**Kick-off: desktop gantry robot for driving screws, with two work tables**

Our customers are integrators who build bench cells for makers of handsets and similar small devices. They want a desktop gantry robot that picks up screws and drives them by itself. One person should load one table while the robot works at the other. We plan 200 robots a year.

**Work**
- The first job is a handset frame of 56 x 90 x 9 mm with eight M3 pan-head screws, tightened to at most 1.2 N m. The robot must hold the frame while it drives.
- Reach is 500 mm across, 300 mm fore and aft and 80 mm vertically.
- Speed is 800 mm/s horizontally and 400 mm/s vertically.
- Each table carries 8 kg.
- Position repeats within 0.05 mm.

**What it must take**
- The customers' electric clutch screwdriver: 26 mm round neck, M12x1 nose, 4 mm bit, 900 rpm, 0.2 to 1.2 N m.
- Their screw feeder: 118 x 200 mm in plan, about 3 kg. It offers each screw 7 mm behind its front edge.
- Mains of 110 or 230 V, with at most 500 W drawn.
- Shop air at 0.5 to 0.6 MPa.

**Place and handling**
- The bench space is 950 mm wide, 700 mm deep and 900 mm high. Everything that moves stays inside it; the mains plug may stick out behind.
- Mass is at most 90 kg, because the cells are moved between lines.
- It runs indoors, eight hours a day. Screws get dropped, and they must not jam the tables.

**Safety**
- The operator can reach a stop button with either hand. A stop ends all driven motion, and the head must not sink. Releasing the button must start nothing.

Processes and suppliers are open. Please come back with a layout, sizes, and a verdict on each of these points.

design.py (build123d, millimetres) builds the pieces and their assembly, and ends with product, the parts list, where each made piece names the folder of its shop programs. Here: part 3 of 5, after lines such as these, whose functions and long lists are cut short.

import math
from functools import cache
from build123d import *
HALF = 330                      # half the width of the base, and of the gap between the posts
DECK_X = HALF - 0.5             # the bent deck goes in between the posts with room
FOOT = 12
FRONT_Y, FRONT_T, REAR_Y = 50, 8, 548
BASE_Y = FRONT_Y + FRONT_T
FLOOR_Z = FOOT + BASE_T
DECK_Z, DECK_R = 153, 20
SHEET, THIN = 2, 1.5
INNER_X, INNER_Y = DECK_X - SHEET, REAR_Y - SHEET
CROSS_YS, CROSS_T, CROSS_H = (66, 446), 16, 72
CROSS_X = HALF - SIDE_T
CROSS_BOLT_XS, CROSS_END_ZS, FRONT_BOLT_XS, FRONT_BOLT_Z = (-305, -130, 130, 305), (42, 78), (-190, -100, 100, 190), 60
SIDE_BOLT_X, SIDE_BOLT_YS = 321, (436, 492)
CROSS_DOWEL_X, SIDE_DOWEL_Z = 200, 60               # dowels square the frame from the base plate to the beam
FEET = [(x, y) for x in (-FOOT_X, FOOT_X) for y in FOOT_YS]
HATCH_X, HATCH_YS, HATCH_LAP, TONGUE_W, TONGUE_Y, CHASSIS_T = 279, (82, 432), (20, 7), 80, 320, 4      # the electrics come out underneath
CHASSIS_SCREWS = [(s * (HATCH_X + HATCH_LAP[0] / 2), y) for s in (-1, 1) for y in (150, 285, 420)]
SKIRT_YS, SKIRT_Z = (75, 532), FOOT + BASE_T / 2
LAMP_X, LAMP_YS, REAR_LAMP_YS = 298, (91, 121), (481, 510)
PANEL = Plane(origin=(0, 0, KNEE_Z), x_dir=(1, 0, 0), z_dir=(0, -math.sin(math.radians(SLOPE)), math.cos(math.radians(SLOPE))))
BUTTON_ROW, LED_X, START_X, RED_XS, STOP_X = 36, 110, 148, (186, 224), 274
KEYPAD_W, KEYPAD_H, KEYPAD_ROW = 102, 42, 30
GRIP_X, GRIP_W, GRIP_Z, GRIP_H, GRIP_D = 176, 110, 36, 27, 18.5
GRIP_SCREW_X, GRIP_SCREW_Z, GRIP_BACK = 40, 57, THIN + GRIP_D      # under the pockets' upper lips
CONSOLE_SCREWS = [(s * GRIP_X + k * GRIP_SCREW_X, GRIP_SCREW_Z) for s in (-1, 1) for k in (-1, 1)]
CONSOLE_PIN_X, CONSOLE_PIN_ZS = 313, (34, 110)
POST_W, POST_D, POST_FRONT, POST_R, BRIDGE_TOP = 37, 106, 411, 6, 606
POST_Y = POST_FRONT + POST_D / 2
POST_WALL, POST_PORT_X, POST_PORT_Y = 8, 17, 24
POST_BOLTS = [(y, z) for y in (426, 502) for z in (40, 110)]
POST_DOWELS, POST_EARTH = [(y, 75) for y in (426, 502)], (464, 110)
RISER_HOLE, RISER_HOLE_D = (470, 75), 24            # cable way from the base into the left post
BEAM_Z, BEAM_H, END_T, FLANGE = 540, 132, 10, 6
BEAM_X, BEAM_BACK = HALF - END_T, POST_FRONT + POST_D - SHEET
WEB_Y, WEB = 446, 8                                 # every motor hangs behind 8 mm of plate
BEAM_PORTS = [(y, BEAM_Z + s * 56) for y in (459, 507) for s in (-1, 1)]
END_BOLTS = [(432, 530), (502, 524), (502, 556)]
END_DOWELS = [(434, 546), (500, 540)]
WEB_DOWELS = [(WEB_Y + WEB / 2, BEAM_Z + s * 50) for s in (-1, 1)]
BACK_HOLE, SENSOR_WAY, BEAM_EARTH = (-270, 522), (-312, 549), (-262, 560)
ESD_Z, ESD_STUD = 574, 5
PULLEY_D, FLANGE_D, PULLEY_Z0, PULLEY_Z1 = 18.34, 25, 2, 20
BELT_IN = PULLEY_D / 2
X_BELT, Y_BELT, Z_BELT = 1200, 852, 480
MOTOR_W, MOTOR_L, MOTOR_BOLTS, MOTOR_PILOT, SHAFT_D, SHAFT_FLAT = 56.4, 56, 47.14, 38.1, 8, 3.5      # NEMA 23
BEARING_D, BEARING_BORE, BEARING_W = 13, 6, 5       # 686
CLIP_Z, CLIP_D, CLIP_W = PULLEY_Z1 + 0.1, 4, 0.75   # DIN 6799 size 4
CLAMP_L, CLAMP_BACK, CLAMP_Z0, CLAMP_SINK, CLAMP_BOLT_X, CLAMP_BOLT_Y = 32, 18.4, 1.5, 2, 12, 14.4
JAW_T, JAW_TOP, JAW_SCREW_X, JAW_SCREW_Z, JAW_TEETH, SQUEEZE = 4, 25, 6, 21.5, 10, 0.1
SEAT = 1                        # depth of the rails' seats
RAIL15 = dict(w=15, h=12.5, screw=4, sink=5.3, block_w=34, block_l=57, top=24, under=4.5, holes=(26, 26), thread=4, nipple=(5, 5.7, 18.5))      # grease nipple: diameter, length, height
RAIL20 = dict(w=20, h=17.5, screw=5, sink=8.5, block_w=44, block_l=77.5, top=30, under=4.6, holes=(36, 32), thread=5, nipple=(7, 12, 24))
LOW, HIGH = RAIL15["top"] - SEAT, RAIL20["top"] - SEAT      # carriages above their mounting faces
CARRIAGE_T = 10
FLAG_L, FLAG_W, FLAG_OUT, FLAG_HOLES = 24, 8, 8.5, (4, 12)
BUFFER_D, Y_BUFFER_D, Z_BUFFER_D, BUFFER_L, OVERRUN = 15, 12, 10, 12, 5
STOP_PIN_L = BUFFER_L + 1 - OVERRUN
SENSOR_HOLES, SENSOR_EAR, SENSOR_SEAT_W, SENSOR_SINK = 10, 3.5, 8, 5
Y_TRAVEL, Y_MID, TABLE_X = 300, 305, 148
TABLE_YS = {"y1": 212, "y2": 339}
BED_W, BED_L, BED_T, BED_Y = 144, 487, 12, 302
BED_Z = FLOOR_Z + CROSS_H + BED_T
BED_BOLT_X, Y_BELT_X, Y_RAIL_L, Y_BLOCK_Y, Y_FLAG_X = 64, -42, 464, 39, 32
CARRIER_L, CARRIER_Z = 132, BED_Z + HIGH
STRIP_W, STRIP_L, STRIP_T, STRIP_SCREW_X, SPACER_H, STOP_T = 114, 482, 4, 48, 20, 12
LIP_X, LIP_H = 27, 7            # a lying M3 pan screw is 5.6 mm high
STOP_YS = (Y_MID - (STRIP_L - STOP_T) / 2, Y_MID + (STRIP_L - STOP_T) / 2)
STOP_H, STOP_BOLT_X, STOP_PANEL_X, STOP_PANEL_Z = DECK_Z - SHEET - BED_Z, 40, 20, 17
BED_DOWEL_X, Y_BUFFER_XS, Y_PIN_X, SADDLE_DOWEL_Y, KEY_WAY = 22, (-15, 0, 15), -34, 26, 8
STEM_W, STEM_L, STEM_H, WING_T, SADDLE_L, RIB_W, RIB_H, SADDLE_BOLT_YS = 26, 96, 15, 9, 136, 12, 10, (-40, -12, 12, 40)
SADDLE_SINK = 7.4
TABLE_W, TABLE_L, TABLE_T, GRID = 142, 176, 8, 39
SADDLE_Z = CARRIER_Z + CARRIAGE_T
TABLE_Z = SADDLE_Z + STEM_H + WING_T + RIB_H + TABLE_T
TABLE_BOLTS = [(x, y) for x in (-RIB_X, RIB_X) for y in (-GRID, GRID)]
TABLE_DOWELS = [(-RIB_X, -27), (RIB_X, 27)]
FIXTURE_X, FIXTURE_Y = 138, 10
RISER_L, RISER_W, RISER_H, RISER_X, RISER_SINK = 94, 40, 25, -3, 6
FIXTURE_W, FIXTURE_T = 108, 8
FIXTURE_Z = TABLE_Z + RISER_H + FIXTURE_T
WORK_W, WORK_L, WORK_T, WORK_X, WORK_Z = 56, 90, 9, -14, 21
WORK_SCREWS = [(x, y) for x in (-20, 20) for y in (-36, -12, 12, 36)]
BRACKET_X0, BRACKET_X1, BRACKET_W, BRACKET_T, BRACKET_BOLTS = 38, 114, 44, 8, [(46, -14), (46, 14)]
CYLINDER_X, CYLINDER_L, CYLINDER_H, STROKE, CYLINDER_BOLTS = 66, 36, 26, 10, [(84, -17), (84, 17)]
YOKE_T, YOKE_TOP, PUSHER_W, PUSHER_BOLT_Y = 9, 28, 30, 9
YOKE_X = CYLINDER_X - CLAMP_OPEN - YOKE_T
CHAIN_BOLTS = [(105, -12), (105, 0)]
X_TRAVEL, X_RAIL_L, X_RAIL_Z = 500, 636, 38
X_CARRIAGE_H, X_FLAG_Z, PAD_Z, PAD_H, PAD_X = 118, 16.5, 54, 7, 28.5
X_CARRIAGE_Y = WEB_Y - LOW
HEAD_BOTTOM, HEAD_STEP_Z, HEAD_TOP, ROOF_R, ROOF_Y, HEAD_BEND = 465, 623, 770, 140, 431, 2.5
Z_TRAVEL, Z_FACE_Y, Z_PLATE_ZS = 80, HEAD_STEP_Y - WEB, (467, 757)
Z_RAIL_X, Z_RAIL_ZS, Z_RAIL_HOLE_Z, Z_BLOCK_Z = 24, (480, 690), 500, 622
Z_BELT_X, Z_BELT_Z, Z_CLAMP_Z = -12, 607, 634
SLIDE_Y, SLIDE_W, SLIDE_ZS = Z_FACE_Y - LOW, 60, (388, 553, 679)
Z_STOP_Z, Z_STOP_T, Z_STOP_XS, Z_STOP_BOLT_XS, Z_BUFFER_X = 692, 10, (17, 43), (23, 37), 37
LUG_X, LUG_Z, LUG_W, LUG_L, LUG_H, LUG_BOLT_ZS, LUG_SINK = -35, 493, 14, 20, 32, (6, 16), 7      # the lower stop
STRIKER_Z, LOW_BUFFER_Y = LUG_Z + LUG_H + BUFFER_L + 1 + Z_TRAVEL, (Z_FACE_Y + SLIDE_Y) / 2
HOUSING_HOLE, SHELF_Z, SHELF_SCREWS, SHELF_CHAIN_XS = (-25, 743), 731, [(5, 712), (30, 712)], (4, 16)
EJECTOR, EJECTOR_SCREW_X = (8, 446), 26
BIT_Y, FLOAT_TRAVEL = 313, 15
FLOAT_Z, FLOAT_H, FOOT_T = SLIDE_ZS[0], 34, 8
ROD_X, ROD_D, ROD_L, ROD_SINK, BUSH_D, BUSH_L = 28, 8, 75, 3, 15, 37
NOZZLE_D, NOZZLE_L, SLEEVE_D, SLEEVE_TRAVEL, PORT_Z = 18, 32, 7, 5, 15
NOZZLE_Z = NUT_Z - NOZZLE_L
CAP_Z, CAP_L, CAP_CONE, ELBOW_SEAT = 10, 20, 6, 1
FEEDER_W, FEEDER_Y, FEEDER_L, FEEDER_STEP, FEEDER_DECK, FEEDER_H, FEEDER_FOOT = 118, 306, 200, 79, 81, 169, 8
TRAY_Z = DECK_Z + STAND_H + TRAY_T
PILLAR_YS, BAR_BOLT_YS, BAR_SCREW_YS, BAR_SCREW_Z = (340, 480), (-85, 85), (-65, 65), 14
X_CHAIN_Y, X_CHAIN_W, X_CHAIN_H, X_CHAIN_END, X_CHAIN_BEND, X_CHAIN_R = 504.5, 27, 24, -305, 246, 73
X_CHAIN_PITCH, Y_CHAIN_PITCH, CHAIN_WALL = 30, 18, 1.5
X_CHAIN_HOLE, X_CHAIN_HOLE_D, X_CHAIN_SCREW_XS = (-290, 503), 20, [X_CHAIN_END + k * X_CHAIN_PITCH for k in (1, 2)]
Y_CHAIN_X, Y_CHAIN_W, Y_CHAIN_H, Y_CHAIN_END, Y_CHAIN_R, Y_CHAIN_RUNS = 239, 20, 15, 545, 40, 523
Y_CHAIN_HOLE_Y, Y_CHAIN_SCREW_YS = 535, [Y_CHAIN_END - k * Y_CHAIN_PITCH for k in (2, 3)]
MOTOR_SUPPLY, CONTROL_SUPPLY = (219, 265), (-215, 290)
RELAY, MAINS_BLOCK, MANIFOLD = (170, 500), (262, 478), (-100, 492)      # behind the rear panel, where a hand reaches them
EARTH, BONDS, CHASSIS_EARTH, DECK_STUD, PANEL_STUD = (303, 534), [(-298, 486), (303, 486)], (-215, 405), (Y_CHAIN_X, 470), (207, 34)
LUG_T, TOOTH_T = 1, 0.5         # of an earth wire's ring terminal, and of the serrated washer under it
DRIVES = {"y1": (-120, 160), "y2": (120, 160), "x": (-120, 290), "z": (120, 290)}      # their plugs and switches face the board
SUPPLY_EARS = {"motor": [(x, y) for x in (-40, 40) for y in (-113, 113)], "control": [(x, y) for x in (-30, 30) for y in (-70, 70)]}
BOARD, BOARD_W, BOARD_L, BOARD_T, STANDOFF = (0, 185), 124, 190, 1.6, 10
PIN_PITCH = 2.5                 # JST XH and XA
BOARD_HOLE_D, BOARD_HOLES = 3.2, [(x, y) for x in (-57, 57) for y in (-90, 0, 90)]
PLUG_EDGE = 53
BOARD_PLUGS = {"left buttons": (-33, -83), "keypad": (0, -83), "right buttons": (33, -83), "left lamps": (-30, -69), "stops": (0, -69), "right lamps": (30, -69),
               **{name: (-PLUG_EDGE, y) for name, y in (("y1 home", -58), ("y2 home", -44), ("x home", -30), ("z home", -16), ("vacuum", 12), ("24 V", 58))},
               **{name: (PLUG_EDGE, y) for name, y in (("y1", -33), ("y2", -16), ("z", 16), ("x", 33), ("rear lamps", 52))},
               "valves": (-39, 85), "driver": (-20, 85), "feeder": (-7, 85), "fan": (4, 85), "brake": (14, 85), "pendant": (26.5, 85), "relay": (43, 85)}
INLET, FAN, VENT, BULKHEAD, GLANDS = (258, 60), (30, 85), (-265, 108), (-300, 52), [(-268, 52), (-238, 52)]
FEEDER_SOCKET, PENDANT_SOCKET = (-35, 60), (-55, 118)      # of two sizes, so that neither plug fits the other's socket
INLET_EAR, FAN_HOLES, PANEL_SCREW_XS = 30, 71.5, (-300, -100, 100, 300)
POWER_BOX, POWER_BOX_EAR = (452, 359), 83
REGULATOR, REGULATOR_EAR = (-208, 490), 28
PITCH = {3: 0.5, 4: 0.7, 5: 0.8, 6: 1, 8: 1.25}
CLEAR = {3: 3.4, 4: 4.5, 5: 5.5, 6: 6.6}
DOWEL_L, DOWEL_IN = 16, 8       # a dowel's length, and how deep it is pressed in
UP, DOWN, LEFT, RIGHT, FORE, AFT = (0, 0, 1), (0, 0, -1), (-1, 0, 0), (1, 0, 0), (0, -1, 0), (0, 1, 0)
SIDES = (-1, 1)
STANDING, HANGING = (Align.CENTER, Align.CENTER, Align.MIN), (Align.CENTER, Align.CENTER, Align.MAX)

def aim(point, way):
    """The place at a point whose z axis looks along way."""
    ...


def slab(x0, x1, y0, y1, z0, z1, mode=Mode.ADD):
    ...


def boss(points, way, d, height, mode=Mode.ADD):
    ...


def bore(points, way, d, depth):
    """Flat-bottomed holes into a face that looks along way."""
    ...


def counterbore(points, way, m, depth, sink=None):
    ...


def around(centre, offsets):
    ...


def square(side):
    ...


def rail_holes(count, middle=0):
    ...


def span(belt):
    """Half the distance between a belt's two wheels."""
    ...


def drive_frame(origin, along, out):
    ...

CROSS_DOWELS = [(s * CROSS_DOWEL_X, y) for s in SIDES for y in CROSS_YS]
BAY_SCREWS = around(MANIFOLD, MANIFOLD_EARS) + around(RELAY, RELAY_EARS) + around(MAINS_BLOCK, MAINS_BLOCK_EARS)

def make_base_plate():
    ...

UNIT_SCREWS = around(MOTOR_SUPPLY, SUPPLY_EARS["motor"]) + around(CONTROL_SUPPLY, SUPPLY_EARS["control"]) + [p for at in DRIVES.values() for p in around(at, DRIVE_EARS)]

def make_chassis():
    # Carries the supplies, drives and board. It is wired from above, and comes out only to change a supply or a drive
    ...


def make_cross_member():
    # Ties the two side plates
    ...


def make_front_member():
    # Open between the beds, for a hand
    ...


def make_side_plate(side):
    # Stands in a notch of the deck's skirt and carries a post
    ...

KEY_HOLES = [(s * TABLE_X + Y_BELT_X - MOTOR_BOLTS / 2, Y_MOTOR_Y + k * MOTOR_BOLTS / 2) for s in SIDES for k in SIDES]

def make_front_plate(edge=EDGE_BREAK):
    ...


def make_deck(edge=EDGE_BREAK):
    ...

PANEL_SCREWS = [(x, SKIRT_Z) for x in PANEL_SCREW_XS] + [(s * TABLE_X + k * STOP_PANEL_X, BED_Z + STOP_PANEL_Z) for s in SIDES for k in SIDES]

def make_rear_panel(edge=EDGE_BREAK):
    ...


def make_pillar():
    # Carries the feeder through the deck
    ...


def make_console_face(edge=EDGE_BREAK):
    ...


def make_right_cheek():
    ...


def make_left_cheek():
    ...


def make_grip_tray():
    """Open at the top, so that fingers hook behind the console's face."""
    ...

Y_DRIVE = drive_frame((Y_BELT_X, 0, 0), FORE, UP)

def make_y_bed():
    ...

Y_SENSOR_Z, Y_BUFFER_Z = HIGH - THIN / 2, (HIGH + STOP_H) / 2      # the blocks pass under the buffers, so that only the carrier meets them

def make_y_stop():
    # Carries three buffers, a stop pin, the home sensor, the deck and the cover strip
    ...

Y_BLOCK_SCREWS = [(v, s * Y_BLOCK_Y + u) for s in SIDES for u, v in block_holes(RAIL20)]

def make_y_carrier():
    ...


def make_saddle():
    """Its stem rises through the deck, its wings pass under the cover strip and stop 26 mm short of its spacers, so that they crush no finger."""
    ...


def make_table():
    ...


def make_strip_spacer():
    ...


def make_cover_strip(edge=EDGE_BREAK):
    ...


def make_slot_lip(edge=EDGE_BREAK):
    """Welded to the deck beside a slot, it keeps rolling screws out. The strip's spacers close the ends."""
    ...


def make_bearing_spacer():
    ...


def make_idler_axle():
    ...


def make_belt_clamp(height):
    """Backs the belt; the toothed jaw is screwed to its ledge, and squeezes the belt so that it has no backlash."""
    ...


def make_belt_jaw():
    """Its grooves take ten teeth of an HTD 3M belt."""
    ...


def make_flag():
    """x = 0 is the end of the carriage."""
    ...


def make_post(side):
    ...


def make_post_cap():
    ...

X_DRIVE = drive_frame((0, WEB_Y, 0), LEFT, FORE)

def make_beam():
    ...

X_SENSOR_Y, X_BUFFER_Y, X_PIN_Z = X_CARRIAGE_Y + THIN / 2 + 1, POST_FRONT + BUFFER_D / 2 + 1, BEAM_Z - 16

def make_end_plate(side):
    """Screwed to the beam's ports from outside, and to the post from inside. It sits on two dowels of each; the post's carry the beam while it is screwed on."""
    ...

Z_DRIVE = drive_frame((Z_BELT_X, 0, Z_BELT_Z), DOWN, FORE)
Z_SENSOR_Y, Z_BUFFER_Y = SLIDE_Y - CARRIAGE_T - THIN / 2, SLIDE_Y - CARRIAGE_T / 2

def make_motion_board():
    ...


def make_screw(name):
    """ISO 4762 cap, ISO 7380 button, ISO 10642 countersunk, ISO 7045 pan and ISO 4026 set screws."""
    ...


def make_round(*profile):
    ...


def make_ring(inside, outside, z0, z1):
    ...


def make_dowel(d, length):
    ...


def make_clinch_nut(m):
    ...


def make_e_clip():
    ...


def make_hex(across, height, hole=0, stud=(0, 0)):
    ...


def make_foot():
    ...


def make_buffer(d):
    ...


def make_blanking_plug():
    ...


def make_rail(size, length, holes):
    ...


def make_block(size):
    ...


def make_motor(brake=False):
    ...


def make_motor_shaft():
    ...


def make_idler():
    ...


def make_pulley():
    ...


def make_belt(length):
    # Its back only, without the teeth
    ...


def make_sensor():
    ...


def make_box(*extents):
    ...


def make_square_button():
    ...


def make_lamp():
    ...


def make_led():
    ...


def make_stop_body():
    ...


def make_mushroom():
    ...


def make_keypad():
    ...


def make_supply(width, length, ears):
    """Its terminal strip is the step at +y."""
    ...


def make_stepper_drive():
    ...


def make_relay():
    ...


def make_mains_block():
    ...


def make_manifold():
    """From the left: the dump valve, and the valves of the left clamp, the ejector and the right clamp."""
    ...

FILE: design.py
def make_fan():
    with BuildPart() as fan:
        with BuildSketch():
            RectangleRounded(80, 80, 4)
            Circle(38, mode=Mode.SUBTRACT)
            with Locations(*square(FAN_HOLES)):
                Circle(2.2, mode=Mode.SUBTRACT)
            Circle(16)
        extrude(amount=25)
        Box(78, 3, 3, align=STANDING)
        Box(3, 78, 3, align=STANDING)
        with Locations((0, 0, 14)):
            with PolarLocations(25, 7):
                Box(22, 20, 1.2, rotation=(40, 0, 0))
    return fan.part


def make_inlet():
    with BuildPart() as inlet:
        slab(-INLET_EAR - 4, INLET_EAR + 4, -16, 16, 0, 3)
        slab(-23.5, 23.5, -13.5, 13.5, -34, 0)
        slab(-21, 3, -8, 8, -13, 3, Mode.SUBTRACT)
        slab(9, 20, -9, 9, 3, 7)      # rocker
        for x, y in ((-16, -2), (-9, 2), (-2, -2)):
            slab(x - 1, x + 1, y - 2, y + 2, -13, 0)
        bore([(s * INLET_EAR, 0, 3) for s in SIDES], UP, CLEAR[3], 3)
    return inlet.part


def make_panel_fitting(d, hole):
    """A socket, gland or bulkhead union that a nut holds in the rear panel."""
    return make_round((hole / 2, -12), (d / 2, -12), (d / 2, 0), (d / 2 + 2, 0), (d / 2 + 2, 4), (d / 2, 4), (d / 2, 12), (hole / 2, 12))


def make_cylinder():
    with BuildPart() as body:
        slab(CYLINDER_X, CYLINDER_X + CYLINDER_L, -21, 21, BRACKET_T, BRACKET_T + CYLINDER_H)
        for s in SIDES:
            slab(CYLINDER_X, CYLINDER_X + CYLINDER_L, s * 19, s * 21, 25, 28, Mode.SUBTRACT)      # sensor grooves
        bore([(CYLINDER_X, s * 9, 19) for s in SIDES], LEFT, 6.1, 28)
        bore([(CYLINDER_X + CYLINDER_L, s * 9, 27) for s in SIDES], RIGHT, 4.2, 3)
        counterbore([(x, y, BRACKET_T + CYLINDER_H) for x, y in CYLINDER_BOLTS], UP, 3, CYLINDER_H)
    return body.part


def make_yoke():
    with BuildPart() as yoke:
        slab(YOKE_X, YOKE_X + YOKE_T, -20, 20, BRACKET_T + 1, YOKE_TOP)
        boss([(YOKE_X + YOKE_T, s * 9, 19) for s in SIDES], RIGHT, 6, 26)
        bore([(YOKE_X + YOKE_T / 2, s * PUSHER_BOLT_Y, YOKE_TOP) for s in SIDES], UP, 3, 8)
    return yoke.part


def make_work_frame():
    with BuildPart() as frame:
        with BuildSketch():
            RectangleRounded(WORK_W, WORK_L, 7)
        extrude(amount=WORK_T)
        with BuildSketch(Plane.XY.offset(WORK_T)):
            RectangleRounded(WORK_W - 6, WORK_L - 6, 4)
        extrude(amount=-3, mode=Mode.SUBTRACT)
        bore([(x, y, WORK_T) for x, y in WORK_SCREWS], UP, 2.5, WORK_T - 1)
    return frame.part


def make_work_cover():
    with BuildPart() as cover:
        with BuildSketch(Plane.XY.offset(WORK_T - 3)):
            RectangleRounded(WORK_W - 6.4, WORK_L - 6.4, 4)
            with Locations(*WORK_SCREWS):
                Circle(CLEAR[3] / 2, mode=Mode.SUBTRACT)
        extrude(amount=2)
    return cover.part


PICKUP_Y, DISC_R, DISC_TOP, HOPPER = BIT_Y - FEEDER_Y, 12, FEEDER_DECK + 6, (92, 146)


BRUSH_Z = 128


def make_disc_spindle():
    return make_round((0, FEEDER_DECK - 12), (6, FEEDER_DECK - 12), (6, FEEDER_DECK - 4), (3, FEEDER_DECK - 4), (3, FEEDER_DECK), (0, FEEDER_DECK))


def make_feeder_switch():
    """A rocker that snaps into the roof."""
    with BuildPart() as switch:
        slab(30, 50, 162, 176, FEEDER_H, FEEDER_H + 4)
        slab(32, 48, 164, 174, FEEDER_H - 12, FEEDER_H)
        slab(31, 49, 166, 172, FEEDER_H - 6, FEEDER_H - 3)
    return switch.part


def make_feeder_case():
    x = FEEDER_W / 2
    with BuildPart() as case:
        with BuildSketch(Plane.YZ) as side:
            Polygon((0, FEEDER_FOOT), (FEEDER_L, FEEDER_FOOT), (FEEDER_L, FEEDER_H), (FEEDER_STEP, FEEDER_H), (FEEDER_STEP, FEEDER_DECK), (0, FEEDER_DECK), align=None)
            fillet(side.vertices().group_by(Axis.Y)[-1], 10)
        extrude(amount=x, both=True)
        boss([(u * 45, y, 0) for u in SIDES for y in (18, FEEDER_L - 18)], UP, 14, FEEDER_FOOT)
        slab(8 - x, x - 8, FEEDER_STEP + 4, FEEDER_L - 12, FEEDER_DECK - 20, FEEDER_H - 3, Mode.SUBTRACT)      # hopper
        slab(8 - x, x - 8, *HOPPER, FEEDER_H - 3, FEEDER_H, Mode.SUBTRACT)
        slab(-12, 12, FEEDER_STEP, FEEDER_STEP + 4, FEEDER_DECK, FEEDER_DECK + 18, Mode.SUBTRACT)
        slab(-14, 14, 0, 1.5, 48, FEEDER_DECK, Mode.SUBTRACT)
        bore([(0, PICKUP_Y, FEEDER_DECK)], UP, 6, 10)
        add(Pos(0, PICKUP_Y + DISC_R, 0) * make_disc_spindle(), mode=Mode.SUBTRACT)
        add(make_feeder_switch(), mode=Mode.SUBTRACT)
        boss([(0, FEEDER_STEP + 2, BRUSH_Z)], AFT, 6, FEEDER_L - FEEDER_STEP - 10, Mode.SUBTRACT)
        bore([(u * 27, 0, 27) for u in (-1, 0, 1)], FORE, 7, 2)
        bore([(42, FEEDER_STEP, 126)], FORE, 6, 2)
        for s in SIDES:
            bore([(s * x, y, z) for y, z in ((FEEDER_STEP + 6, 134), (FEEDER_L - 22, 158), (8, 30), (FEEDER_L - 10, 30))], (s, 0, 0), 6, 1.5)
    return case.part


def make_feeder_works():
    """Rail, head holding plate, brush, scoop and the plate round the indexing disc."""
    with BuildPart() as works:
        slab(-24, 24, 0, 2 * DISC_R + 14, FEEDER_DECK, DISC_TOP)
        slab(-14, 14, -0.5, 1.5, 48, FEEDER_DECK)
        slab(-5, 5, 2 * DISC_R + 14, FEEDER_L - 12, FEEDER_DECK, DISC_TOP)
        slab(-5, 5, FEEDER_STEP + 4, FEEDER_L - 12, FEEDER_DECK - 20, FEEDER_DECK)
        slab(-1.6, 1.6, 2 * DISC_R + 4, FEEDER_L - 16, FEEDER_DECK + 1, DISC_TOP, Mode.SUBTRACT)
        slab(-4, 9, 2 * DISC_R + 10, FEEDER_STEP + 10, DISC_TOP + 3, DISC_TOP + 4.5)
        slab(7, 9, 50, 70, FEEDER_DECK, DISC_TOP + 3)
        boss([(0, FEEDER_STEP + 2, BRUSH_Z)], AFT, 6, FEEDER_L - FEEDER_STEP - 10)
        slab(-2, 2, 95, 140, DISC_TOP + 4, BRUSH_Z)
        slab(-3, 3, FEEDER_L - 15, FEEDER_L - 12, DISC_TOP, BRUSH_Z)
        slab(5, 44, 145, 185, DISC_TOP - 3, DISC_TOP - 1)
        for s in SIDES:
            slab(s * 16, s * 23, 2, 12, DISC_TOP, DISC_TOP + 8)      # light barrier
        bore([(0, PICKUP_Y + DISC_R, DISC_TOP)], UP, 2 * DISC_R + 7.4, DISC_TOP - FEEDER_DECK)
    return works.part


def make_feeder_disc():
    with BuildPart() as disc:
        with BuildSketch(Plane.XY.offset(FEEDER_DECK)):
            Circle(DISC_R + 3.5)
            with PolarLocations(DISC_R + 2, 4):
                SlotCenterToCenter(4, 3.2, mode=Mode.SUBTRACT)
        extrude(amount=DISC_TOP - FEEDER_DECK)
        add(make_disc_spindle())
    return disc.part


def make_feeder_lid():
    with BuildPart() as lid:
        slab(2 - FEEDER_W / 2, FEEDER_W / 2 - 2, HOPPER[0] - 2, HOPPER[1] + 6, FEEDER_H, FEEDER_H + 2)
        slab(8.2 - FEEDER_W / 2, FEEDER_W / 2 - 8.2, HOPPER[0] + 0.2, HOPPER[1] - 0.2, FEEDER_H - 2, FEEDER_H)
        bore([(10, 128, FEEDER_H + 2)], UP, 16, 4)
    return lid.part


def link_pins(path, pitch):
    """The pivots of a drag chain, from its fixed end."""
    count = round(path.length / pitch) - 3
    marks = [k * pitch for k in range(3)] + [3 * pitch + k * (path.length - 3 * pitch) / count for k in range(count + 1)]
    return [path.position_at(min(s / path.length, 1)) for s in marks]


def chain_path(start, bend, radius, end, height):
    """Along the floor from start, up round the bend, and sagging a little to the moving end."""
    way, z = math.copysign(1, bend - start[0]), start[1]
    with BuildLine() as path:
        Line(start, (bend, z))
        ThreePointArc((bend, z), (bend + way * radius, z + radius), (bend, z + 2 * radius))
        Bezier((bend, z + 2 * radius), (0.4 * bend + 0.6 * end, z + 2 * radius), (0.3 * bend + 0.7 * end, height), (end, height))
    return path.wire()


X_PINS = link_pins(chain_path((X_CHAIN_END, BRIDGE_TOP + SHEET + X_CHAIN_H / 2), X_CHAIN_BEND, X_CHAIN_R, 42, SHELF_Z + X_CHAIN_H / 2), X_CHAIN_PITCH)

def y_pins(table):
    end = TABLE_YS[table] + FIXTURE_Y - BRACKET_W / 2 - 3
    return link_pins(chain_path((Y_CHAIN_END, DECK_Z + Y_CHAIN_H / 2), (Y_CHAIN_END + end - Y_CHAIN_RUNS) / 2, Y_CHAIN_R, end, FIXTURE_Z - Y_CHAIN_H / 2), Y_CHAIN_PITCH)


def chain_links(pins, width, height, gap, tail):
    """Side plates and cross bars of every link, and the side plates of the moving end's bracket."""
    links = [(Pos((a + b) / 2) * Rot(0, 0, math.degrees(math.atan2(b.Y - a.Y, b.X - a.X))), (b - a).length) for a, b in zip(pins, pins[1:])]
    with BuildSketch(Plane.XZ) as sides:
        for place, length in links:
            with Locations(place):
                Rectangle(length - gap / 2, height)
        with Locations(*pins[1:]):
            Circle(0.42 * height)
        with Locations(pins[-1] + Vector(tail / 2, 0)):
            Rectangle(abs(tail), height)
        with Locations(*pins[1:]):
            Circle(0.1 * height, mode=Mode.SUBTRACT)
    with BuildSketch(Plane.XZ) as bars:
        for place, length in links:
            with Locations(*[place * Pos(0, s * (height - CHAIN_WALL) / 2) for s in SIDES]):
                Rectangle(length - gap, CHAIN_WALL)
    extrude(bars.sketch, width / 2 - CHAIN_WALL, both=True)
    for s in SIDES:
        extrude(Pos(0, s * width / 2, 0) * sides.sketch, CHAIN_WALL, dir=(0, -s, 0))


def make_x_chain():
    floor, w = BRIDGE_TOP + SHEET, X_CHAIN_W / 2 - CHAIN_WALL
    with BuildPart() as chain:
        chain_links(X_PINS, X_CHAIN_W, X_CHAIN_H, 7, -46)
        slab(X_CHAIN_END + 2, X_CHAIN_SCREW_XS[-1] + 8, -w, w, floor, floor + CHAIN_WALL)
        slab(-4, 38, -w, w, SHELF_Z, SHELF_Z + CHAIN_WALL)
        bore([(X_CHAIN_HOLE[0], X_CHAIN_HOLE[1] - X_CHAIN_Y, floor + CHAIN_WALL)], UP, X_CHAIN_HOLE_D, CHAIN_WALL)
        bore([(x, -7, floor + CHAIN_WALL) for x in X_CHAIN_SCREW_XS] + [(x, 7, SHELF_Z + CHAIN_WALL) for x in SHELF_CHAIN_XS], UP, CLEAR[3], CHAIN_WALL)
    return chain.part


def make_y_chain(table, side):
    pins, w = y_pins(table), Y_CHAIN_W / 2 - CHAIN_WALL
    with BuildPart() as chain:
        chain_links(pins, Y_CHAIN_W, Y_CHAIN_H, 6.4, 31)
        slab(Y_CHAIN_SCREW_YS[-1] - 6, Y_CHAIN_END - 2, -w, w, DECK_Z, DECK_Z + CHAIN_WALL)
        slab(pins[-1].X + 4, pins[-1].X + 31, -w, w, FIXTURE_Z - 3, FIXTURE_Z)
        bore([(Y_CHAIN_HOLE_Y, 0, DECK_Z + CHAIN_WALL)], UP, 14, CHAIN_WALL)
        bore([(y, 0, DECK_Z + CHAIN_WALL) for y in Y_CHAIN_SCREW_YS], UP, CLEAR[3], CHAIN_WALL)
        bore([(TABLE_YS[table] + FIXTURE_Y + y, side * (Y_CHAIN_X - FIXTURE_X - x), FIXTURE_Z) for x, y in CHAIN_BOLTS], UP, CLEAR[3], 3)
    return chain.part


# Places

TABLES = {"y1": -1, "y2": 1}
BEDS = {t: Pos(s * TABLE_X, BED_Y, BED_Z) for t, s in TABLES.items()}
CARRIERS = {t: Pos(s * TABLE_X, TABLE_YS[t], 0) for t, s in TABLES.items()}
FIXTURES = {t: Pos(s * FIXTURE_X, TABLE_YS[t] + FIXTURE_Y, FIXTURE_Z) * Rot(0, 0, 90 - 90 * s) for t, s in TABLES.items()}
Y_STOPS = [Pos(s * TABLE_X, y, BED_Z) * Rot(0, 0, turn) for s in SIDES for y, turn in zip(STOP_YS, (0, 180))]
AXES = {
    "y1": dict(frame=BEDS["y1"] * Y_DRIVE, belt=Y_BELT, on="frame", clamp=BED_Y - TABLE_YS["y1"], height=HIGH, socket=-90),
    "y2": dict(frame=BEDS["y2"] * Y_DRIVE, belt=Y_BELT, on="frame", clamp=BED_Y - TABLE_YS["y2"], height=HIGH, socket=-90),
    "x": dict(frame=Pos(0, 0, BEAM_Z) * X_DRIVE, belt=X_BELT, on="frame", clamp=0, height=LOW, socket=0),
    "z": dict(frame=Pos(0, Z_FACE_Y, 0) * Z_DRIVE, belt=Z_BELT, on="x", clamp=Z_BELT_Z - Z_CLAMP_Z, height=LOW, socket=90),
}
MOTORS = {n: a["frame"] * Pos(-span(a["belt"]), 0, 0) for n, a in AXES.items()}
STATORS = {n: MOTORS[n] * Pos(0, 0, -WEB) * Rot(0, 0, a["socket"]) for n, a in AXES.items()}
IDLERS = {n: a["frame"] * Pos(span(a["belt"]), 0, 0) for n, a in AXES.items()}
CLAMPS = {n: a["frame"] * Pos(a["clamp"], 0, 0) for n, a in AXES.items()}
FLAGS = {**{t: CARRIERS[t] * drive_frame((Y_FLAG_X, -CARRIER_L / 2, CARRIER_Z), FORE, DOWN) for t in TABLES},
         "x": drive_frame((-RAIL15["block_l"], X_CARRIAGE_Y, BEAM_Z + X_FLAG_Z), LEFT, AFT),
         "z": drive_frame((Z_RAIL_X, SLIDE_Y - CARRIAGE_T, SLIDE_ZS[2]), UP, FORE)}
SENSORS = {**{t: drive_frame((s * TABLE_X + Y_FLAG_X, STOP_YS[0] + STOP_T / 2 - SENSOR_SINK, BED_Z + Y_SENSOR_Z), UP, AFT) for t, s in TABLES.items()},
           "x": drive_frame((-BEAM_X - SENSOR_SINK, X_SENSOR_Y, BEAM_Z + X_FLAG_Z), AFT, RIGHT),
           "z": drive_frame((Z_RAIL_X, Z_SENSOR_Y, Z_STOP_Z + SENSOR_SINK), AFT, DOWN)}
BIT, NOZZLE, FEEDER = Pos(0, BIT_Y, 0), Pos(0, BIT_Y, NOZZLE_Z), Pos(0, FEEDER_Y, TRAY_Z)
FLOAT = BIT * Pos(0, 0, FLOAT_Z)
ELBOW = NOZZLE * drive_frame((0, ELBOW_SEAT - NOZZLE_D / 2, PORT_Z), (5, 0, 1), FORE)
BEARING_ZS = (PULLEY_Z0, PULLEY_Z1 - BEARING_W)
COPIES, STANDARD = {}, {}


def fit(name, piece, places):
    """Copies of a piece; places are (body, location)."""
    COPIES[name] = places
    return [place * piece for _, place in places]


def screws(name, standard, places):
    STANDARD[name] = standard
    return fit(name, make_screw(standard), places)


def on(body, *places):
    return [(body, place) for place in places]


def at(body, points, way, frame=Location()):
    return [(body, frame * aim(p, way)) for p in points]


def each(frames, points, way, body="{}"):
    """The same points in each of several frames, on the bodies that the frames are named for."""
    return [p for name, frame in frames.items() for p in at(AXES[name]["on"] if body is None else body.format(name), points, way, frame)]


def placed(frames, body="{}", shift=Location()):
    return [(AXES[name]["on"] if body is None else body.format(name), frame * shift) for name, frame in frames.items()]


def on_panel(xs, out=0):
    return on("frame", *[PANEL.location * Pos(s * x, BUTTON_ROW, out) for s in SIDES for x in xs])


def on_rear(points, out=0):
    return on("frame", *[drive_frame((x, REAR_Y + out, z), RIGHT, AFT) for x, z in points])


def floor(points, z=FLOOR_Z):
    return [(x, y, z) for x, y in points]


def copies(name, share=0, of=1):
    """The names of a piece's copies, or of one of several equal shares of them."""
    count = len(COPIES[name]) // of
    return [f"{name}-{k + 1}" for k in range(share * count, (share + 1) * count)]


def place_of(copy):
    name, _, number = copy.rpartition("-")
    return COPIES[name][int(number) - 1][1]


def way_of(place, local=UP):
    return [round(v, 4) for v in (place * Pos(local)).position - place.position]


def put(names, way, travel):
    return [{"put": [names] if isinstance(names, str) else names, "from": list(way), "travel": travel}]


def drive_in(names, travel=60, local=UP):
    """Steps that bring copies in along their own axes."""
    ways = {}
    for name in names:
        ways.setdefault(tuple(way_of(place_of(name), local)), []).append(name)
    return [step for way, some in ways.items() for step in put(some, way, travel)]


def aside(name, first, steps):
    return {"group": name, "steps": [{"put": [first] if isinstance(first, str) else first}, *steps]}


def group(name, first, steps, way, travel):
    return [aside(name, first, steps), *put("@" + name, way, travel)]


def by_path(names, *moves):
    """A step whose moves, each a way and a length, lead from the place outward."""
    return [{"put": [names] if isinstance(names, str) else names, "path": [[v * length for v in way] for way, length in moves]}]


def female(d, points, way, depth, pitch=None):
    return [{"male": False, "d": d, "pitch": pitch or PITCH[d], "from": list(p), "to": list(Vector(p) - Vector(way) * depth)} for p in points]


def male(d, z0, z1, pitch=None):
    return [{"male": True, "d": d, "pitch": pitch or PITCH[d], "from": [0, 0, z0], "to": [0, 0, z1]}]


def made(folder, material, finish, **more):
    return {"folder": folder, "material": material, "finish": finish, **more}


def bought(name, finish, grams, material=None, **more):
    return {"bought": name, "finish": finish, "grams": grams, **({"material": material} if material else {}), **more}


def cable(d, finish, *route):
    """A cable along straight runs from corner to corner, with bends of 3.3 diameters' radius.

    A (point, direction) pair in the route is passed without a corner; a body's name holds for the points after it.
    """
    body, points = "frame", []
    for item in route:
        if isinstance(item, str):
            body = item
        else:
            points.append((body, Vector(item[0]), Vector(item[1]).normalized()) if len(tuple(item)) == 2 else (body, Vector(item), None))
    runs = [(b[1] - a[1]).normalized() for a, b in zip(points, points[1:])]
    through = []
    for (body, p, way), before, after in zip(points, runs[:1] + runs, runs + runs[-1:]):
        back = 3.3 * d * (before - after).length / (before + after).length
        if way is None and back > 0.1:
            through += [(body, p - before * max(back, d), before), (body, p + after * max(back, d), after)]
        else:
            through.append((body, p, (before + after).normalized() if way is None else way))
    return {"d": d, "finish": finish, "through": [[body, [round(v, 2) for v in p], [round(v, 3) for v in way]] for body, p, way in through]}


def pair(*corners, apart=(PIN_PITCH / 2, 0.6, 0.6)):
    """A red and a black wire side by side, to two neighbouring pins."""
    return [cable(1.4, finish, *[Vector(p) + Vector(apart) * s for p in corners]) for s, finish in zip(SIDES, ("#b8322c plastic", "black plastic"))]


def over(start, z, *way):
    """Up from a terminal to the height z, across by the corners (x, y), and down on to the terminal that ends the way."""
    return [start, *[(p[0], p[1], z) for p in (start, *way)], way[-1]]


def plug(name, pins=0):
    """The top of a plug on the motion board, so many pins from its middle."""
    x, y = BOARD_PLUGS[name]
    dx, dy = (0, pins * PIN_PITCH) if abs(x) == PLUG_EDGE else (pins * PIN_PITCH, 0)
    return BOARD[0] + x + dx, BOARD[1] + y + dy, FOOT + STANDOFF + BOARD_T + 7


def terminal(axis, y):
    """The top of a stepper drive's plugs: signals at y = -32, motor at 18, supply at 38."""
    side = math.copysign(1, DRIVES[axis][0])
    return DRIVES[axis][0] - 43 * side, DRIVES[axis][1] + y * side, FOOT + 21


def motor_socket(axis, out=0):
    return (STATORS[axis] * Pos(MOTOR_W / 2 + 6 + out, 0, 7 - MOTOR_L)).position


def behind_panel(x, row, depth):
    return PANEL.from_local_coords((x, row, -depth))


def up_the_post(lane, column, row):
    """Leftward along y = lane, through the cross member's window, up the left post and into the beam's channel."""
    x, y, z = -272 + 7 * column, RISER_HOLE[0] + 6 * column, RISER_HOLE[1] + 3.5 * row
    rising = -HALF - 20.5 + 3.5 * row
    return [(x, lane, z), (x, y, z), (rising, y, z), (rising, y, BEAM_Z - 3.5 * row)]


def in_chain(pins, moving, place, lift=0):
    """Through a drag chain's bend and upper run; place turns (along, height) into a point."""
    route = []
    for a, p, b in zip(pins, pins[1:], pins[2:] + [pins[-1] + pins[-1] - pins[-2]]):
        way = (b - a).normalized()
        if way.Y or p.Y > pins[0].Y + 1:
            point = p + Vector(-way.Y, way.X) * lift
            route.append((place(point.X, point.Y), Vector(place(way.X, way.Y)) - Vector(place(0, 0))))
    return [*route[:-1], moving, route[-1]]


def to_the_head(column, row):
    """Up through the beam's top, along the X chain, and round toward the hole in the head's back."""
    x, y, lift = X_CHAIN_HOLE[0] - 3 * row, X_CHAIN_HOLE[1] + 5.5 * column, 3 * row
    return [(x, y, X_PINS[0].Y + lift), *in_chain(X_PINS, "x", lambda u, z: (u, y, z), lift), (HOUSING_HOLE[0] - 5.5 * column, y, HOUSING_HOLE[1] - lift)]


def to_the_clamp(table, k):
    """Up through the deck, along a Y chain, and round into the k-th port of the clamp's cylinder."""
    s, y, z = TABLES[table], TABLE_YS[table] + FIXTURE_Y, FIXTURE_Z - 8
    x, turn, port = s * (Y_CHAIN_X - 2.1 - 4.2 * k), s * (Y_CHAIN_X + 25 + 5 * k), y + 9 - 18 * k
    return [(s * (Y_CHAIN_X + 2.1 - 4.2 * k), Y_CHAIN_HOLE_Y, DECK_Z + Y_CHAIN_H / 2), *in_chain(y_pins(table), table, lambda u, h: (x, u, h)),
            (x, y + 22 + 5 * k, z), (turn, y + 22 + 5 * k, z), (turn, port, FIXTURE_Z + 27), (s * (FIXTURE_X + CYLINDER_X + CYLINDER_L - 3), port, FIXTURE_Z + 27)]


if __name__ == "__main__":
    F = "frame"
    lamps = [(s * LAMP_X, y) for y in LAMP_YS for s in SIDES] + [(LAMP_X, y) for y in REAR_LAMP_YS]
    top_z = BRIDGE_TOP + SHEET
    x_rails = [drive_frame((0, WEB_Y + SEAT, BEAM_Z + s * X_RAIL_Z), RIGHT, FORE) for s in SIDES]
    z_rail_mid = sum(Z_RAIL_ZS) / 2
    z_rail = drive_frame((Z_RAIL_X, Z_FACE_Y + SEAT, z_rail_mid), UP, FORE)
    y_rails = {t: Pos(s * TABLE_X, Y_MID, BED_Z - SEAT) * Rot(0, 0, 90) for t, s in TABLES.items()}
    rail15_seat, rail20_seat = RAIL15["h"] - RAIL15["sink"], RAIL20["h"] - RAIL20["sink"]
    keypad = PANEL.location * Pos(0, KEYPAD_ROW, 0)
    power_box = Pos(-HALF, *POWER_BOX)
    regulator = Pos(REGULATOR[0], BEAM_BACK + SHEET, REGULATOR[1])
    ejector = Pos(*EJECTOR, HEAD_STEP_Z + THIN)
    rod_top = FLOAT_Z + ROD_L - ROD_SINK
    work = Pos(WORK_X, 0, WORK_Z)
    studs = [aim((PANEL_STUD[0], REAR_Y, PANEL_STUD[1]), FORE), aim((*DECK_STUD, DECK_Z), DOWN)]
    earth_faces = [aim(p, UP) for p in floor([EARTH, *BONDS]) + floor([CHASSIS_EARTH], FOOT)] + [aim((BEAM_EARTH[0], WEB_Y + WEB, BEAM_EARTH[1]), AFT)]
    post_earths = [aim((s * CROSS_X, *POST_EARTH), (-s, 0, 0)) for s in SIDES]
    earths, on_lug = earth_faces + post_earths + [stud * Pos(0, 0, SHEET) for stud in studs], Pos(0, 0, TOOTH_T + LUG_T)
    post_caps = [Pos(s * HALF, POST_Y, FOOT) * Rot(0, 0, 90 - 90 * s) for s in SIDES]
    z_lugs = {"x": Pos(LUG_X, Z_FACE_Y, LUG_Z), "z": Pos(LUG_X, SLIDE_Y, STRIKER_Z) * Rot(0, 0, 180)}
    risers = [(t, Pos(0, s * GRID - FIXTURE_Y, -FIXTURE_T - RISER_H) * FIXTURES[t]) for t in TABLES for s in SIDES]
    end_for_end = lambda s: Rot(0, 0, 90 - 90 * s)      # the grease nipples of a pair of blocks look outward
    dowel4, dowel5 = make_dowel(4, DOWEL_L), make_dowel(5, DOWEL_L)
    inlet_ears, fan_holes = around(INLET, [(-INLET_EAR, 0), (INLET_EAR, 0)]), around(FAN, square(FAN_HOLES))
    deck_chain_holes, shelf_chain_holes = [(s * Y_CHAIN_X, y) for s in SIDES for y in Y_CHAIN_SCREW_YS], [(x, X_CHAIN_Y + 7) for x in SHELF_CHAIN_XS]
    assembly = Compound(children=[
        *fit("Base plate", make_base_plate(), on(F, Pos(0, 0, FOOT))),  # Base plate
        *fit("Foot", make_foot(), at(F, floor(FEET, FOOT), UP)),  # Foot
        *fit("Base dowel", dowel5, at(F, floor(CROSS_DOWELS, FLOOR_Z - DOWEL_IN), UP)),  # Base dowel
        *fit("Front member", make_front_member(), on(F, Pos(0, CROSS_YS[0], FLOOR_Z))),  # Front member
        *fit("Cross member", make_cross_member(), on(F, Pos(0, CROSS_YS[1], FLOOR_Z))),  # Cross member
        *fit("Bed dowel", dowel5, at(F, [(s * TABLE_X + BED_DOWEL_X, y, FLOOR_Z + CROSS_H - DOWEL_IN) for y in CROSS_YS for s in SIDES], UP)),  # Bed dowel
        *fit("Side dowel", dowel5, [p for s in SIDES for p in at(F, [(s * (CROSS_X - DOWEL_IN), CROSS_YS[1], SIDE_DOWEL_Z)], (s, 0, 0))]),  # Side dowel
        *fit("Post dowel", dowel5, [p for s in SIDES for p in at(F, [(s * (HALF + DOWEL_IN), y, z) for y, z in POST_DOWELS], (-s, 0, 0))]),  # Post dowel
        *fit("Left side plate", make_side_plate(-1), on(F, Pos(-CROSS_X, POST_Y, FLOOR_Z))),  # Left side plate
        *fit("Right side plate", make_side_plate(1), on(F, Pos(CROSS_X, POST_Y, FLOOR_Z))),  # Right side plate
        *screws("Base screw", "ISO4762 M6x20", at(F, floor([(x, y) for x in CROSS_BOLT_XS for y in CROSS_YS] + [(s * SIDE_BOLT_X, y) for s in SIDES for y in SIDE_BOLT_YS], FOOT), DOWN)),  # Base screw
        *screws("Side plate screw", "ISO4762 M6x20", [p for s in SIDES for p in at(F, [(s * (HALF - 6.4), CROSS_YS[1], z) for z in CROSS_END_ZS], (s, 0, 0))]),  # Side plate screw
        *fit("Pillar", make_pillar(), on(F, *[Pos(0, y, FLOOR_Z) for y in PILLAR_YS])),  # Pillar
        *screws("Pillar screw", "ISO4762 M5x20", at(F, [(0, y, FOOT) for y in PILLAR_YS], DOWN)),  # Pillar screw
        *fit("Left post", make_post(-1), on(F, Pos(-HALF, POST_Y, 0))),  # Left post
        *fit("Right post", make_post(1), on(F, Pos(HALF, POST_Y, 0))),  # Right post
        *screws("Post screw", "ISO4762 M6x25", [p for s in SIDES for p in at(F, [(s * CROSS_X, y, z) for y, z in POST_BOLTS], (-s, 0, 0))]),  # Post screw
        *fit("Post cap", make_post_cap(), on(F, *post_caps)),  # Post cap
        *screws("Post cap screw", "ISO7380 M4x10", [p for cap in post_caps for p in at(F, [(POST_PORT_X, s * POST_PORT_Y, -SHEET) for s in SIDES], DOWN, cap)]),  # Post cap screw
        *fit("ESD socket", make_hex(8, 9, 4, (4, ESD_STUD)), at(F, [(HALF + POST_W, POST_Y, ESD_Z)], RIGHT)),  # ESD socket
        *fit("Front plate", make_front_plate(), on(F, Pos(0, FRONT_Y, 0))),  # Front plate
        *screws("Front plate screw", "ISO4762 M5x25", at(F, [(x, CROSS_YS[0] + CROSS_T / 2, FRONT_BOLT_Z) for x in FRONT_BOLT_XS], AFT)),  # Front plate screw
        *fit("Console face", make_console_face(), on(F, Pos())),  # Console face
        *fit("Left cheek", make_left_cheek(), on(F, Pos())),  # Left cheek
        *fit("Right cheek", make_right_cheek(), on(F, Pos())),  # Right cheek
        *fit("Grip tray", make_grip_tray(), on(F, *[Pos(s * GRIP_X, THIN, GRIP_Z) for s in SIDES])),  # Grip tray
        *fit("Console pin", dowel5, at(F, [(s * CONSOLE_PIN_X, BASE_Y, z) for s in SIDES for z in CONSOLE_PIN_ZS], FORE)),  # Console pin
        *fit("Console standoff", make_hex(7, FRONT_Y - GRIP_BACK, 4, (4, FRONT_T - 1)), at(F, [(x, FRONT_Y, z) for x, z in CONSOLE_SCREWS], FORE)),  # Console standoff
        *screws("Console screw", "ISO7380 M4x10", at(F, [(x, GRIP_BACK - THIN, z) for x, z in CONSOLE_SCREWS], FORE)),  # Console screw
        *fit("Stop button", make_stop_body(), on_panel([STOP_X])),  # Stop button
        *fit("Stop mushroom", make_mushroom(), on_panel([STOP_X])),  # Stop mushroom
        *fit("Stop button nut", make_hex(27, 4, 22), on_panel([STOP_X], -THIN - 4)),  # Stop button nut
        *fit("Start button", make_square_button(), on_panel([START_X])),  # Start button
        *fit("Red button", make_square_button(), on_panel(RED_XS)),  # Red button
        *fit("Button nut", make_hex(19, 3, 16), on_panel([START_X, *RED_XS], -THIN - 3)),  # Button nut
        *fit("Indicator", make_led(), on_panel([LED_X])),  # Indicator
        *fit("Indicator nut", make_hex(10, 2.5, 8), on_panel([LED_X], -THIN - 2.5)),  # Indicator nut
        *fit("Keypad", make_keypad(), on(F, keypad)),  # Keypad
        *fit("Display", make_box(-44, -13, 2, 15, 1.5, 2.3), on(F, keypad)),  # Display
        *fit("Chassis", make_chassis(), on(F, Pos(0, 0, FOOT))),  # Chassis
        *screws("Chassis screw", "ISO7380 M5x12", at(F, floor(CHASSIS_SCREWS, FOOT - CHASSIS_T), DOWN)),  # Chassis screw
        *fit("Motor supply", make_supply(115, 215, SUPPLY_EARS["motor"][-1]), on(F, Pos(*MOTOR_SUPPLY, FOOT))),  # Motor supply
        *fit("Control supply", make_supply(97, 129, SUPPLY_EARS["control"][-1]), on(F, Pos(*CONTROL_SUPPLY, FOOT))),  # Control supply
        *fit("Stepper drive", make_stepper_drive(), on(F, *[Pos(*p, FOOT) * Rot(0, 0, 180 * (p[0] < 0)) for p in DRIVES.values()])),  # Stepper drive
        *fit("Stop relay", make_relay(), on(F, Pos(*RELAY, FLOOR_Z))),  # Stop relay
        *fit("Mains block", make_mains_block(), on(F, Pos(*MAINS_BLOCK, FLOOR_Z))),  # Mains block
        *fit("Valve manifold", make_manifold(), on(F, Pos(*MANIFOLD, FLOOR_Z))),  # Valve manifold
        *screws("Unit screw", "ISO4762 M4x6", at(F, floor(UNIT_SCREWS, FOOT + 2), UP)),  # Unit screw
        *screws("Manifold screw", "ISO4762 M4x10", at(F, floor(BAY_SCREWS, FLOOR_Z + 2), UP)),  # Manifold screw
        *fit("Earth washer", make_ring(4.3, 8, 0, TOOTH_T), on(F, *earths)),  # Earth washer
        *fit("Earth lug", make_ring(4.3, 10, TOOTH_T, TOOTH_T + LUG_T), on(F, *earths)),  # Earth lug
        *screws("Earth screw", "ISO4762 M4x8", on(F, *[face * on_lug for face in earth_faces])),  # Earth screw
        *screws("Post earth screw", "ISO4762 M4x25", on(F, *[face * on_lug for face in post_earths])),  # Post earth screw
        *fit("Earth stud", make_round((0, 0), (2, 0), (2, 9.5), (1.5, 10), (0, 10)), on(F, *studs)),  # Earth stud
        *fit("Earth nut", make_hex(7, 5, 4), on(F, *[stud * Pos(0, 0, SHEET) * on_lug for stud in studs])),  # Earth nut
        *fit("Standoff", make_hex(5.5, STANDOFF, 3, (3, CHASSIS_T)), at(F, floor(around(BOARD, BOARD_HOLES), FOOT), UP)),  # Standoff
        *fit("Motion board", make_motion_board(), on(F, Pos(*BOARD, FOOT + STANDOFF))),  # Motion board
        *screws("Board screw", "ISO7380 M3x6", at(F, floor(around(BOARD, BOARD_HOLES), FOOT + STANDOFF + BOARD_T), UP)),  # Board screw
        *fit("Rear panel", make_rear_panel(), on(F, Pos(0, INNER_Y, 0))),  # Rear panel
        *screws("Rear panel screw", "ISO7380 M4x8", on_rear(PANEL_SCREWS)),  # Rear panel screw
        *fit("Mains inlet", make_inlet(), on_rear([INLET])),  # Mains inlet
        *screws("Inlet screw", "ISO7380 M3x10", on_rear(inlet_ears, 3)),  # Inlet screw
        *fit("Inlet nut", make_hex(5.5, 4, 3), at(F, [(x, INNER_Y, z) for x, z in inlet_ears], FORE)),  # Inlet nut
        *fit("Fan", make_fan(), on_rear([FAN], -SHEET - 25)),  # Fan
        *screws("Fan screw", "ISO7380 M4x35", on_rear(fan_holes)),  # Fan screw
        *fit("Fan nut", make_hex(7, 5, 4), at(F, [(x, INNER_Y - 25, z) for x, z in fan_holes], FORE)),  # Fan nut
        *fit("Socket", make_panel_fitting(16, 8), on_rear([PENDANT_SOCKET])),  # Socket
        *fit("Feeder socket", make_panel_fitting(12, 6), on_rear([FEEDER_SOCKET])),  # Feeder socket
        *fit("Feeder socket nut", make_hex(15, 3, 12), on_rear([FEEDER_SOCKET], -SHEET - 3)),  # Feeder socket nut
        *fit("Bulkhead union", make_panel_fitting(16, 6.2), on_rear([BULKHEAD])),  # Bulkhead union
        *fit("Gland", make_panel_fitting(12, 5.6), on_rear(GLANDS)),  # Gland
        *fit("Socket nut", make_hex(19, 3, 16), on_rear([PENDANT_SOCKET, BULKHEAD], -SHEET - 3)),  # Socket nut
        *fit("Gland nut", make_hex(15, 3, 12), on_rear(GLANDS, -SHEET - 3)),  # Gland nut
        *fit("Deck", make_deck(), on(F, Pos())),  # Deck
        *fit("Slot lip", make_slot_lip(), on(F, *[Pos(s * TABLE_X + k * LIP_X, Y_MID, DECK_Z) for s in SIDES for k in SIDES])),  # Slot lip
        *screws("Skirt screw", "ISO7380 M3x8", [p for s in SIDES for p in at(F, [(s * DECK_X, y, SKIRT_Z) for y in SKIRT_YS], (s, 0, 0))]),  # Skirt screw
        *fit("Deck nut", make_clinch_nut(3), at(F, floor(deck_chain_holes, DECK_Z - SHEET), DOWN)),  # Deck nut
        *fit("Blanking plug", make_blanking_plug(), at(F, floor(KEY_HOLES, DECK_Z), UP)),  # Blanking plug
        *fit("Green lamp", make_lamp(), at(F, floor(lamps[:2] + lamps[5:], DECK_Z), UP)),  # Green lamp
        *fit("Amber lamp", make_lamp(), at(F, floor(lamps[2:4], DECK_Z), UP)),  # Amber lamp
        *fit("Red lamp", make_lamp(), at(F, floor(lamps[4:5], DECK_Z), UP)),  # Red lamp
        *fit("Lamp nut", make_hex(19, 3, 16), on(F, *[Pos(*p, DECK_Z - SHEET - 3) * Rot(0, 0, 30) for p in lamps])),  # Lamp nut
        *fit("Y bed", make_y_bed(), placed(BEDS, F)),  # Y bed
        *screws("Bed screw", "ISO4762 M6x16", each(BEDS, [(s * BED_BOLT_X, y - BED_Y, -6.4) for s in SIDES for y in CROSS_YS], UP, F)),  # Bed screw
        *fit("Y rail", make_rail(RAIL20, Y_RAIL_L, rail_holes(8)), placed(y_rails, F)),  # Y rail
        *screws("Y rail screw", "ISO4762 M5x16", each(y_rails, [(x, 0, rail20_seat) for x in rail_holes(8)], UP, F)),  # Y rail screw
        *fit("Y block", make_block(RAIL20), [(t, y_rails[t] * Pos(TABLE_YS[t] - Y_MID + s * Y_BLOCK_Y, 0, 0) * end_for_end(s)) for t in TABLES for s in SIDES]),  # Y block
        *fit("Y carrier", make_y_carrier(), placed(CARRIERS, shift=Pos(0, 0, CARRIER_Z))),  # Y carrier
        *screws("Y block screw", "ISO4762 M5x10", each(CARRIERS, floor(Y_BLOCK_SCREWS, SADDLE_Z - 5.4), UP)),  # Y block screw
        *fit("Y stop", make_y_stop(), on(F, *Y_STOPS)),  # Y stop

        *screws("Y stop screw", "ISO4762 M4x16", [p for stop in Y_STOPS for p in at(F, [(s * STOP_BOLT_X, 0, 4.4 - BED_T) for s in SIDES], DOWN, stop)]),  # Y stop screw
        *fit("Saddle", make_saddle(), placed(CARRIERS, shift=Pos(0, 0, SADDLE_Z))),  # Saddle
        *fit("Saddle dowel", dowel4, each(CARRIERS, [(0, s * SADDLE_DOWEL_Y, SADDLE_Z - DOWEL_IN) for s in SIDES], UP)),  # Saddle dowel
        *screws("Saddle screw", "ISO4762 M5x25", each(CARRIERS, [(0, y, SADDLE_Z + STEM_H + WING_T - SADDLE_SINK) for y in SADDLE_BOLT_YS], UP)),  # Saddle screw
        *fit("Strip spacer", make_strip_spacer(), on(F, *[Pos(s * TABLE_X, y, DECK_Z) for s in SIDES for y in STOP_YS])),  # Strip spacer
        *fit("Cover strip", make_cover_strip(), on(F, *[Pos(s * TABLE_X, Y_MID, DECK_Z + SPACER_H) for s in SIDES])),  # Cover strip
        *screws("Strip screw", "ISO10642 M4x35", at(F, [(s * TABLE_X + k * STRIP_SCREW_X, y, DECK_Z + SPACER_H + STRIP_T) for s in SIDES for k in SIDES for y in STOP_YS], UP)),  # Strip screw
        *fit("Table", make_table(), placed(CARRIERS, shift=Pos(0, 0, TABLE_Z))),  # Table
        *fit("Table dowel", dowel4, each(CARRIERS, floor(TABLE_DOWELS, TABLE_Z - 16.5), UP)),  # Table dowel
        *screws("Table screw", "ISO4762 M4x12", each(CARRIERS, floor(TABLE_BOLTS, TABLE_Z - 4.4), UP)),  # Table screw
        *fit("Motor", make_motor(), placed(STATORS, None)[:3]),  # Motor
        *fit("Z motor", make_motor(brake=True), placed(STATORS, None)[3:]),  # Z motor
        *fit("Motor shaft", make_motor_shaft(), placed(MOTORS, "{} rotor", Pos(0, 0, -WEB))[:3]),  # Motor shaft
        *fit("Z motor shaft", make_motor_shaft(), placed(MOTORS, "{} rotor", Pos(0, 0, -WEB))[3:]),  # Z motor shaft
        *screws("Motor screw", "ISO7380 M5x16", each(MOTORS, floor(square(MOTOR_BOLTS), 0), UP, None)),  # Motor screw
        *fit("Pulley", make_pulley(), placed(MOTORS, "{} rotor")),  # Pulley
        *screws("Pulley set screw", "ISO4026 M4x6", each(MOTORS, [(SHAFT_FLAT + 6, 0, -2)], RIGHT, "{} rotor")),  # Pulley set screw
        *fit("Idler axle", make_idler_axle(), placed(IDLERS, None)),  # Idler axle
        *fit("Idler", make_idler(), placed(IDLERS, "{} idler")),  # Idler
        *fit("Inner ring", make_ring(BEARING_BORE, 8.2, 0, BEARING_W), each(IDLERS, [(0, 0, z) for z in BEARING_ZS], UP, None)),  # Inner ring
        *fit("Outer ring", make_ring(8.66, BEARING_D, 0, BEARING_W), each(IDLERS, [(0, 0, z) for z in BEARING_ZS], UP, "{} idler")),  # Outer ring
        *fit("Bearing spacer", make_bearing_spacer(), placed(IDLERS, None, Pos(0, 0, PULLEY_Z0 + BEARING_W))),  # Bearing spacer
        *fit("E-clip", make_e_clip(), placed(IDLERS, None, Pos(0, 0, CLIP_Z))),  # E-clip
        *fit("Y belt", make_belt(Y_BELT), on(F, AXES["y1"]["frame"], AXES["y2"]["frame"])),  # Y belt
        *fit("X belt", make_belt(X_BELT), on(F, AXES["x"]["frame"])),  # X belt
        *fit("Z belt", make_belt(Z_BELT), on("x", AXES["z"]["frame"])),  # Z belt
        *fit("Tall belt clamp", make_belt_clamp(HIGH), placed(CLAMPS)[:2]),  # Tall belt clamp
        *fit("Low belt clamp", make_belt_clamp(LOW), placed(CLAMPS)[2:]),  # Low belt clamp
        *fit("Belt jaw", make_belt_jaw(), placed(CLAMPS)),  # Belt jaw
        *screws("Jaw screw", "ISO4762 M3x12", each(CLAMPS, [(s * JAW_SCREW_X, BELT_IN - JAW_T, JAW_SCREW_Z) for s in SIDES], FORE)),  # Jaw screw
        *screws("Clamp screw", "ISO4762 M4x12", [p for n, a in AXES.items() for p in at(n, [(s * CLAMP_BOLT_X, CLAMP_BOLT_Y, a["height"] + CARRIAGE_T - 4.4) for s in SIDES], UP, CLAMPS[n])]),  # Clamp screw
        *fit("Flag", make_flag(), placed(FLAGS)),  # Flag
        *screws("Flag screw", "ISO7380 M3x8", each(FLAGS, [(-x, 0, THIN) for x in FLAG_HOLES], UP)),  # Flag screw
        *fit("Home sensor", make_sensor(), placed(SENSORS, None)),  # Home sensor
        *screws("Sensor screw", "ISO4762 M3x8", each(SENSORS, [(s * SENSOR_HOLES, 0, SENSOR_EAR) for s in SIDES], UP, None)),  # Sensor screw
        *fit("Y buffer", make_buffer(Y_BUFFER_D), [p for stop in Y_STOPS for p in at(F, [(x, STOP_T / 2, Y_BUFFER_Z) for x in Y_BUFFER_XS], AFT, stop)]),  # Y buffer
        *fit("Buffer", make_buffer(BUFFER_D), [p for s in SIDES for p in at(F, [(s * BEAM_X, X_BUFFER_Y, BEAM_Z)], (-s, 0, 0))]),  # Buffer
        *fit("Stop pin", make_hex(7, STOP_PIN_L, 0, (4, 6)), [p for stop in Y_STOPS for p in at(F, [(Y_PIN_X, STOP_T / 2, Y_BUFFER_Z)], AFT, stop)]
             + [p for s in SIDES for p in at(F, [(s * BEAM_X, X_BUFFER_Y, X_PIN_Z)], (-s, 0, 0))]),  # Stop pin
        *fit("Z buffer", make_buffer(Z_BUFFER_D), at("x", [(Z_BUFFER_X, Z_BUFFER_Y, Z_STOP_Z)], DOWN) + at("x", [(LUG_X, LOW_BUFFER_Y, LUG_Z + LUG_H)], UP)),  # Z buffer
        *fit("Beam", make_beam(), on(F, Pos(0, 0, BEAM_Z))),  # Beam
        *fit("Left end plate", make_end_plate(-1), on(F, Pos(-BEAM_X, 0, BEAM_Z))),  # Left end plate
        *fit("Right end plate", make_end_plate(1), on(F, Pos(BEAM_X, 0, BEAM_Z))),  # Right end plate
        *screws("Beam screw", "ISO4762 M5x16", [p for s in SIDES for p in at(F, [(s * (HALF - 5.4), y, z) for y, z in BEAM_PORTS], (s, 0, 0))]),  # Beam screw
        *screws("End plate screw", "ISO4762 M6x12", [p for s in SIDES for p in at(F, [(s * (BEAM_X + 6.4), y, z) for y, z in END_BOLTS], (-s, 0, 0))]),  # End plate screw
        *fit("Bridge dowel", dowel5, [p for s in SIDES for p in at(F, [(s * (HALF + DOWEL_IN), y, z) for y, z in END_DOWELS], (-s, 0, 0))]),  # Bridge dowel
        *fit("Web dowel", dowel4, [p for s in SIDES for p in at(F, [(s * (BEAM_X - DOWEL_IN), y, z) for y, z in WEB_DOWELS], (s, 0, 0))]),  # Web dowel
        *fit("X rail", make_rail(RAIL15, X_RAIL_L, rail_holes(11)), on(F, *x_rails)),  # X rail
        *screws("X rail screw", "ISO4762 M4x14", [p for rail in x_rails for p in at(F, [(x, 0, rail15_seat) for x in rail_holes(11)], UP, rail)]),  # X rail screw
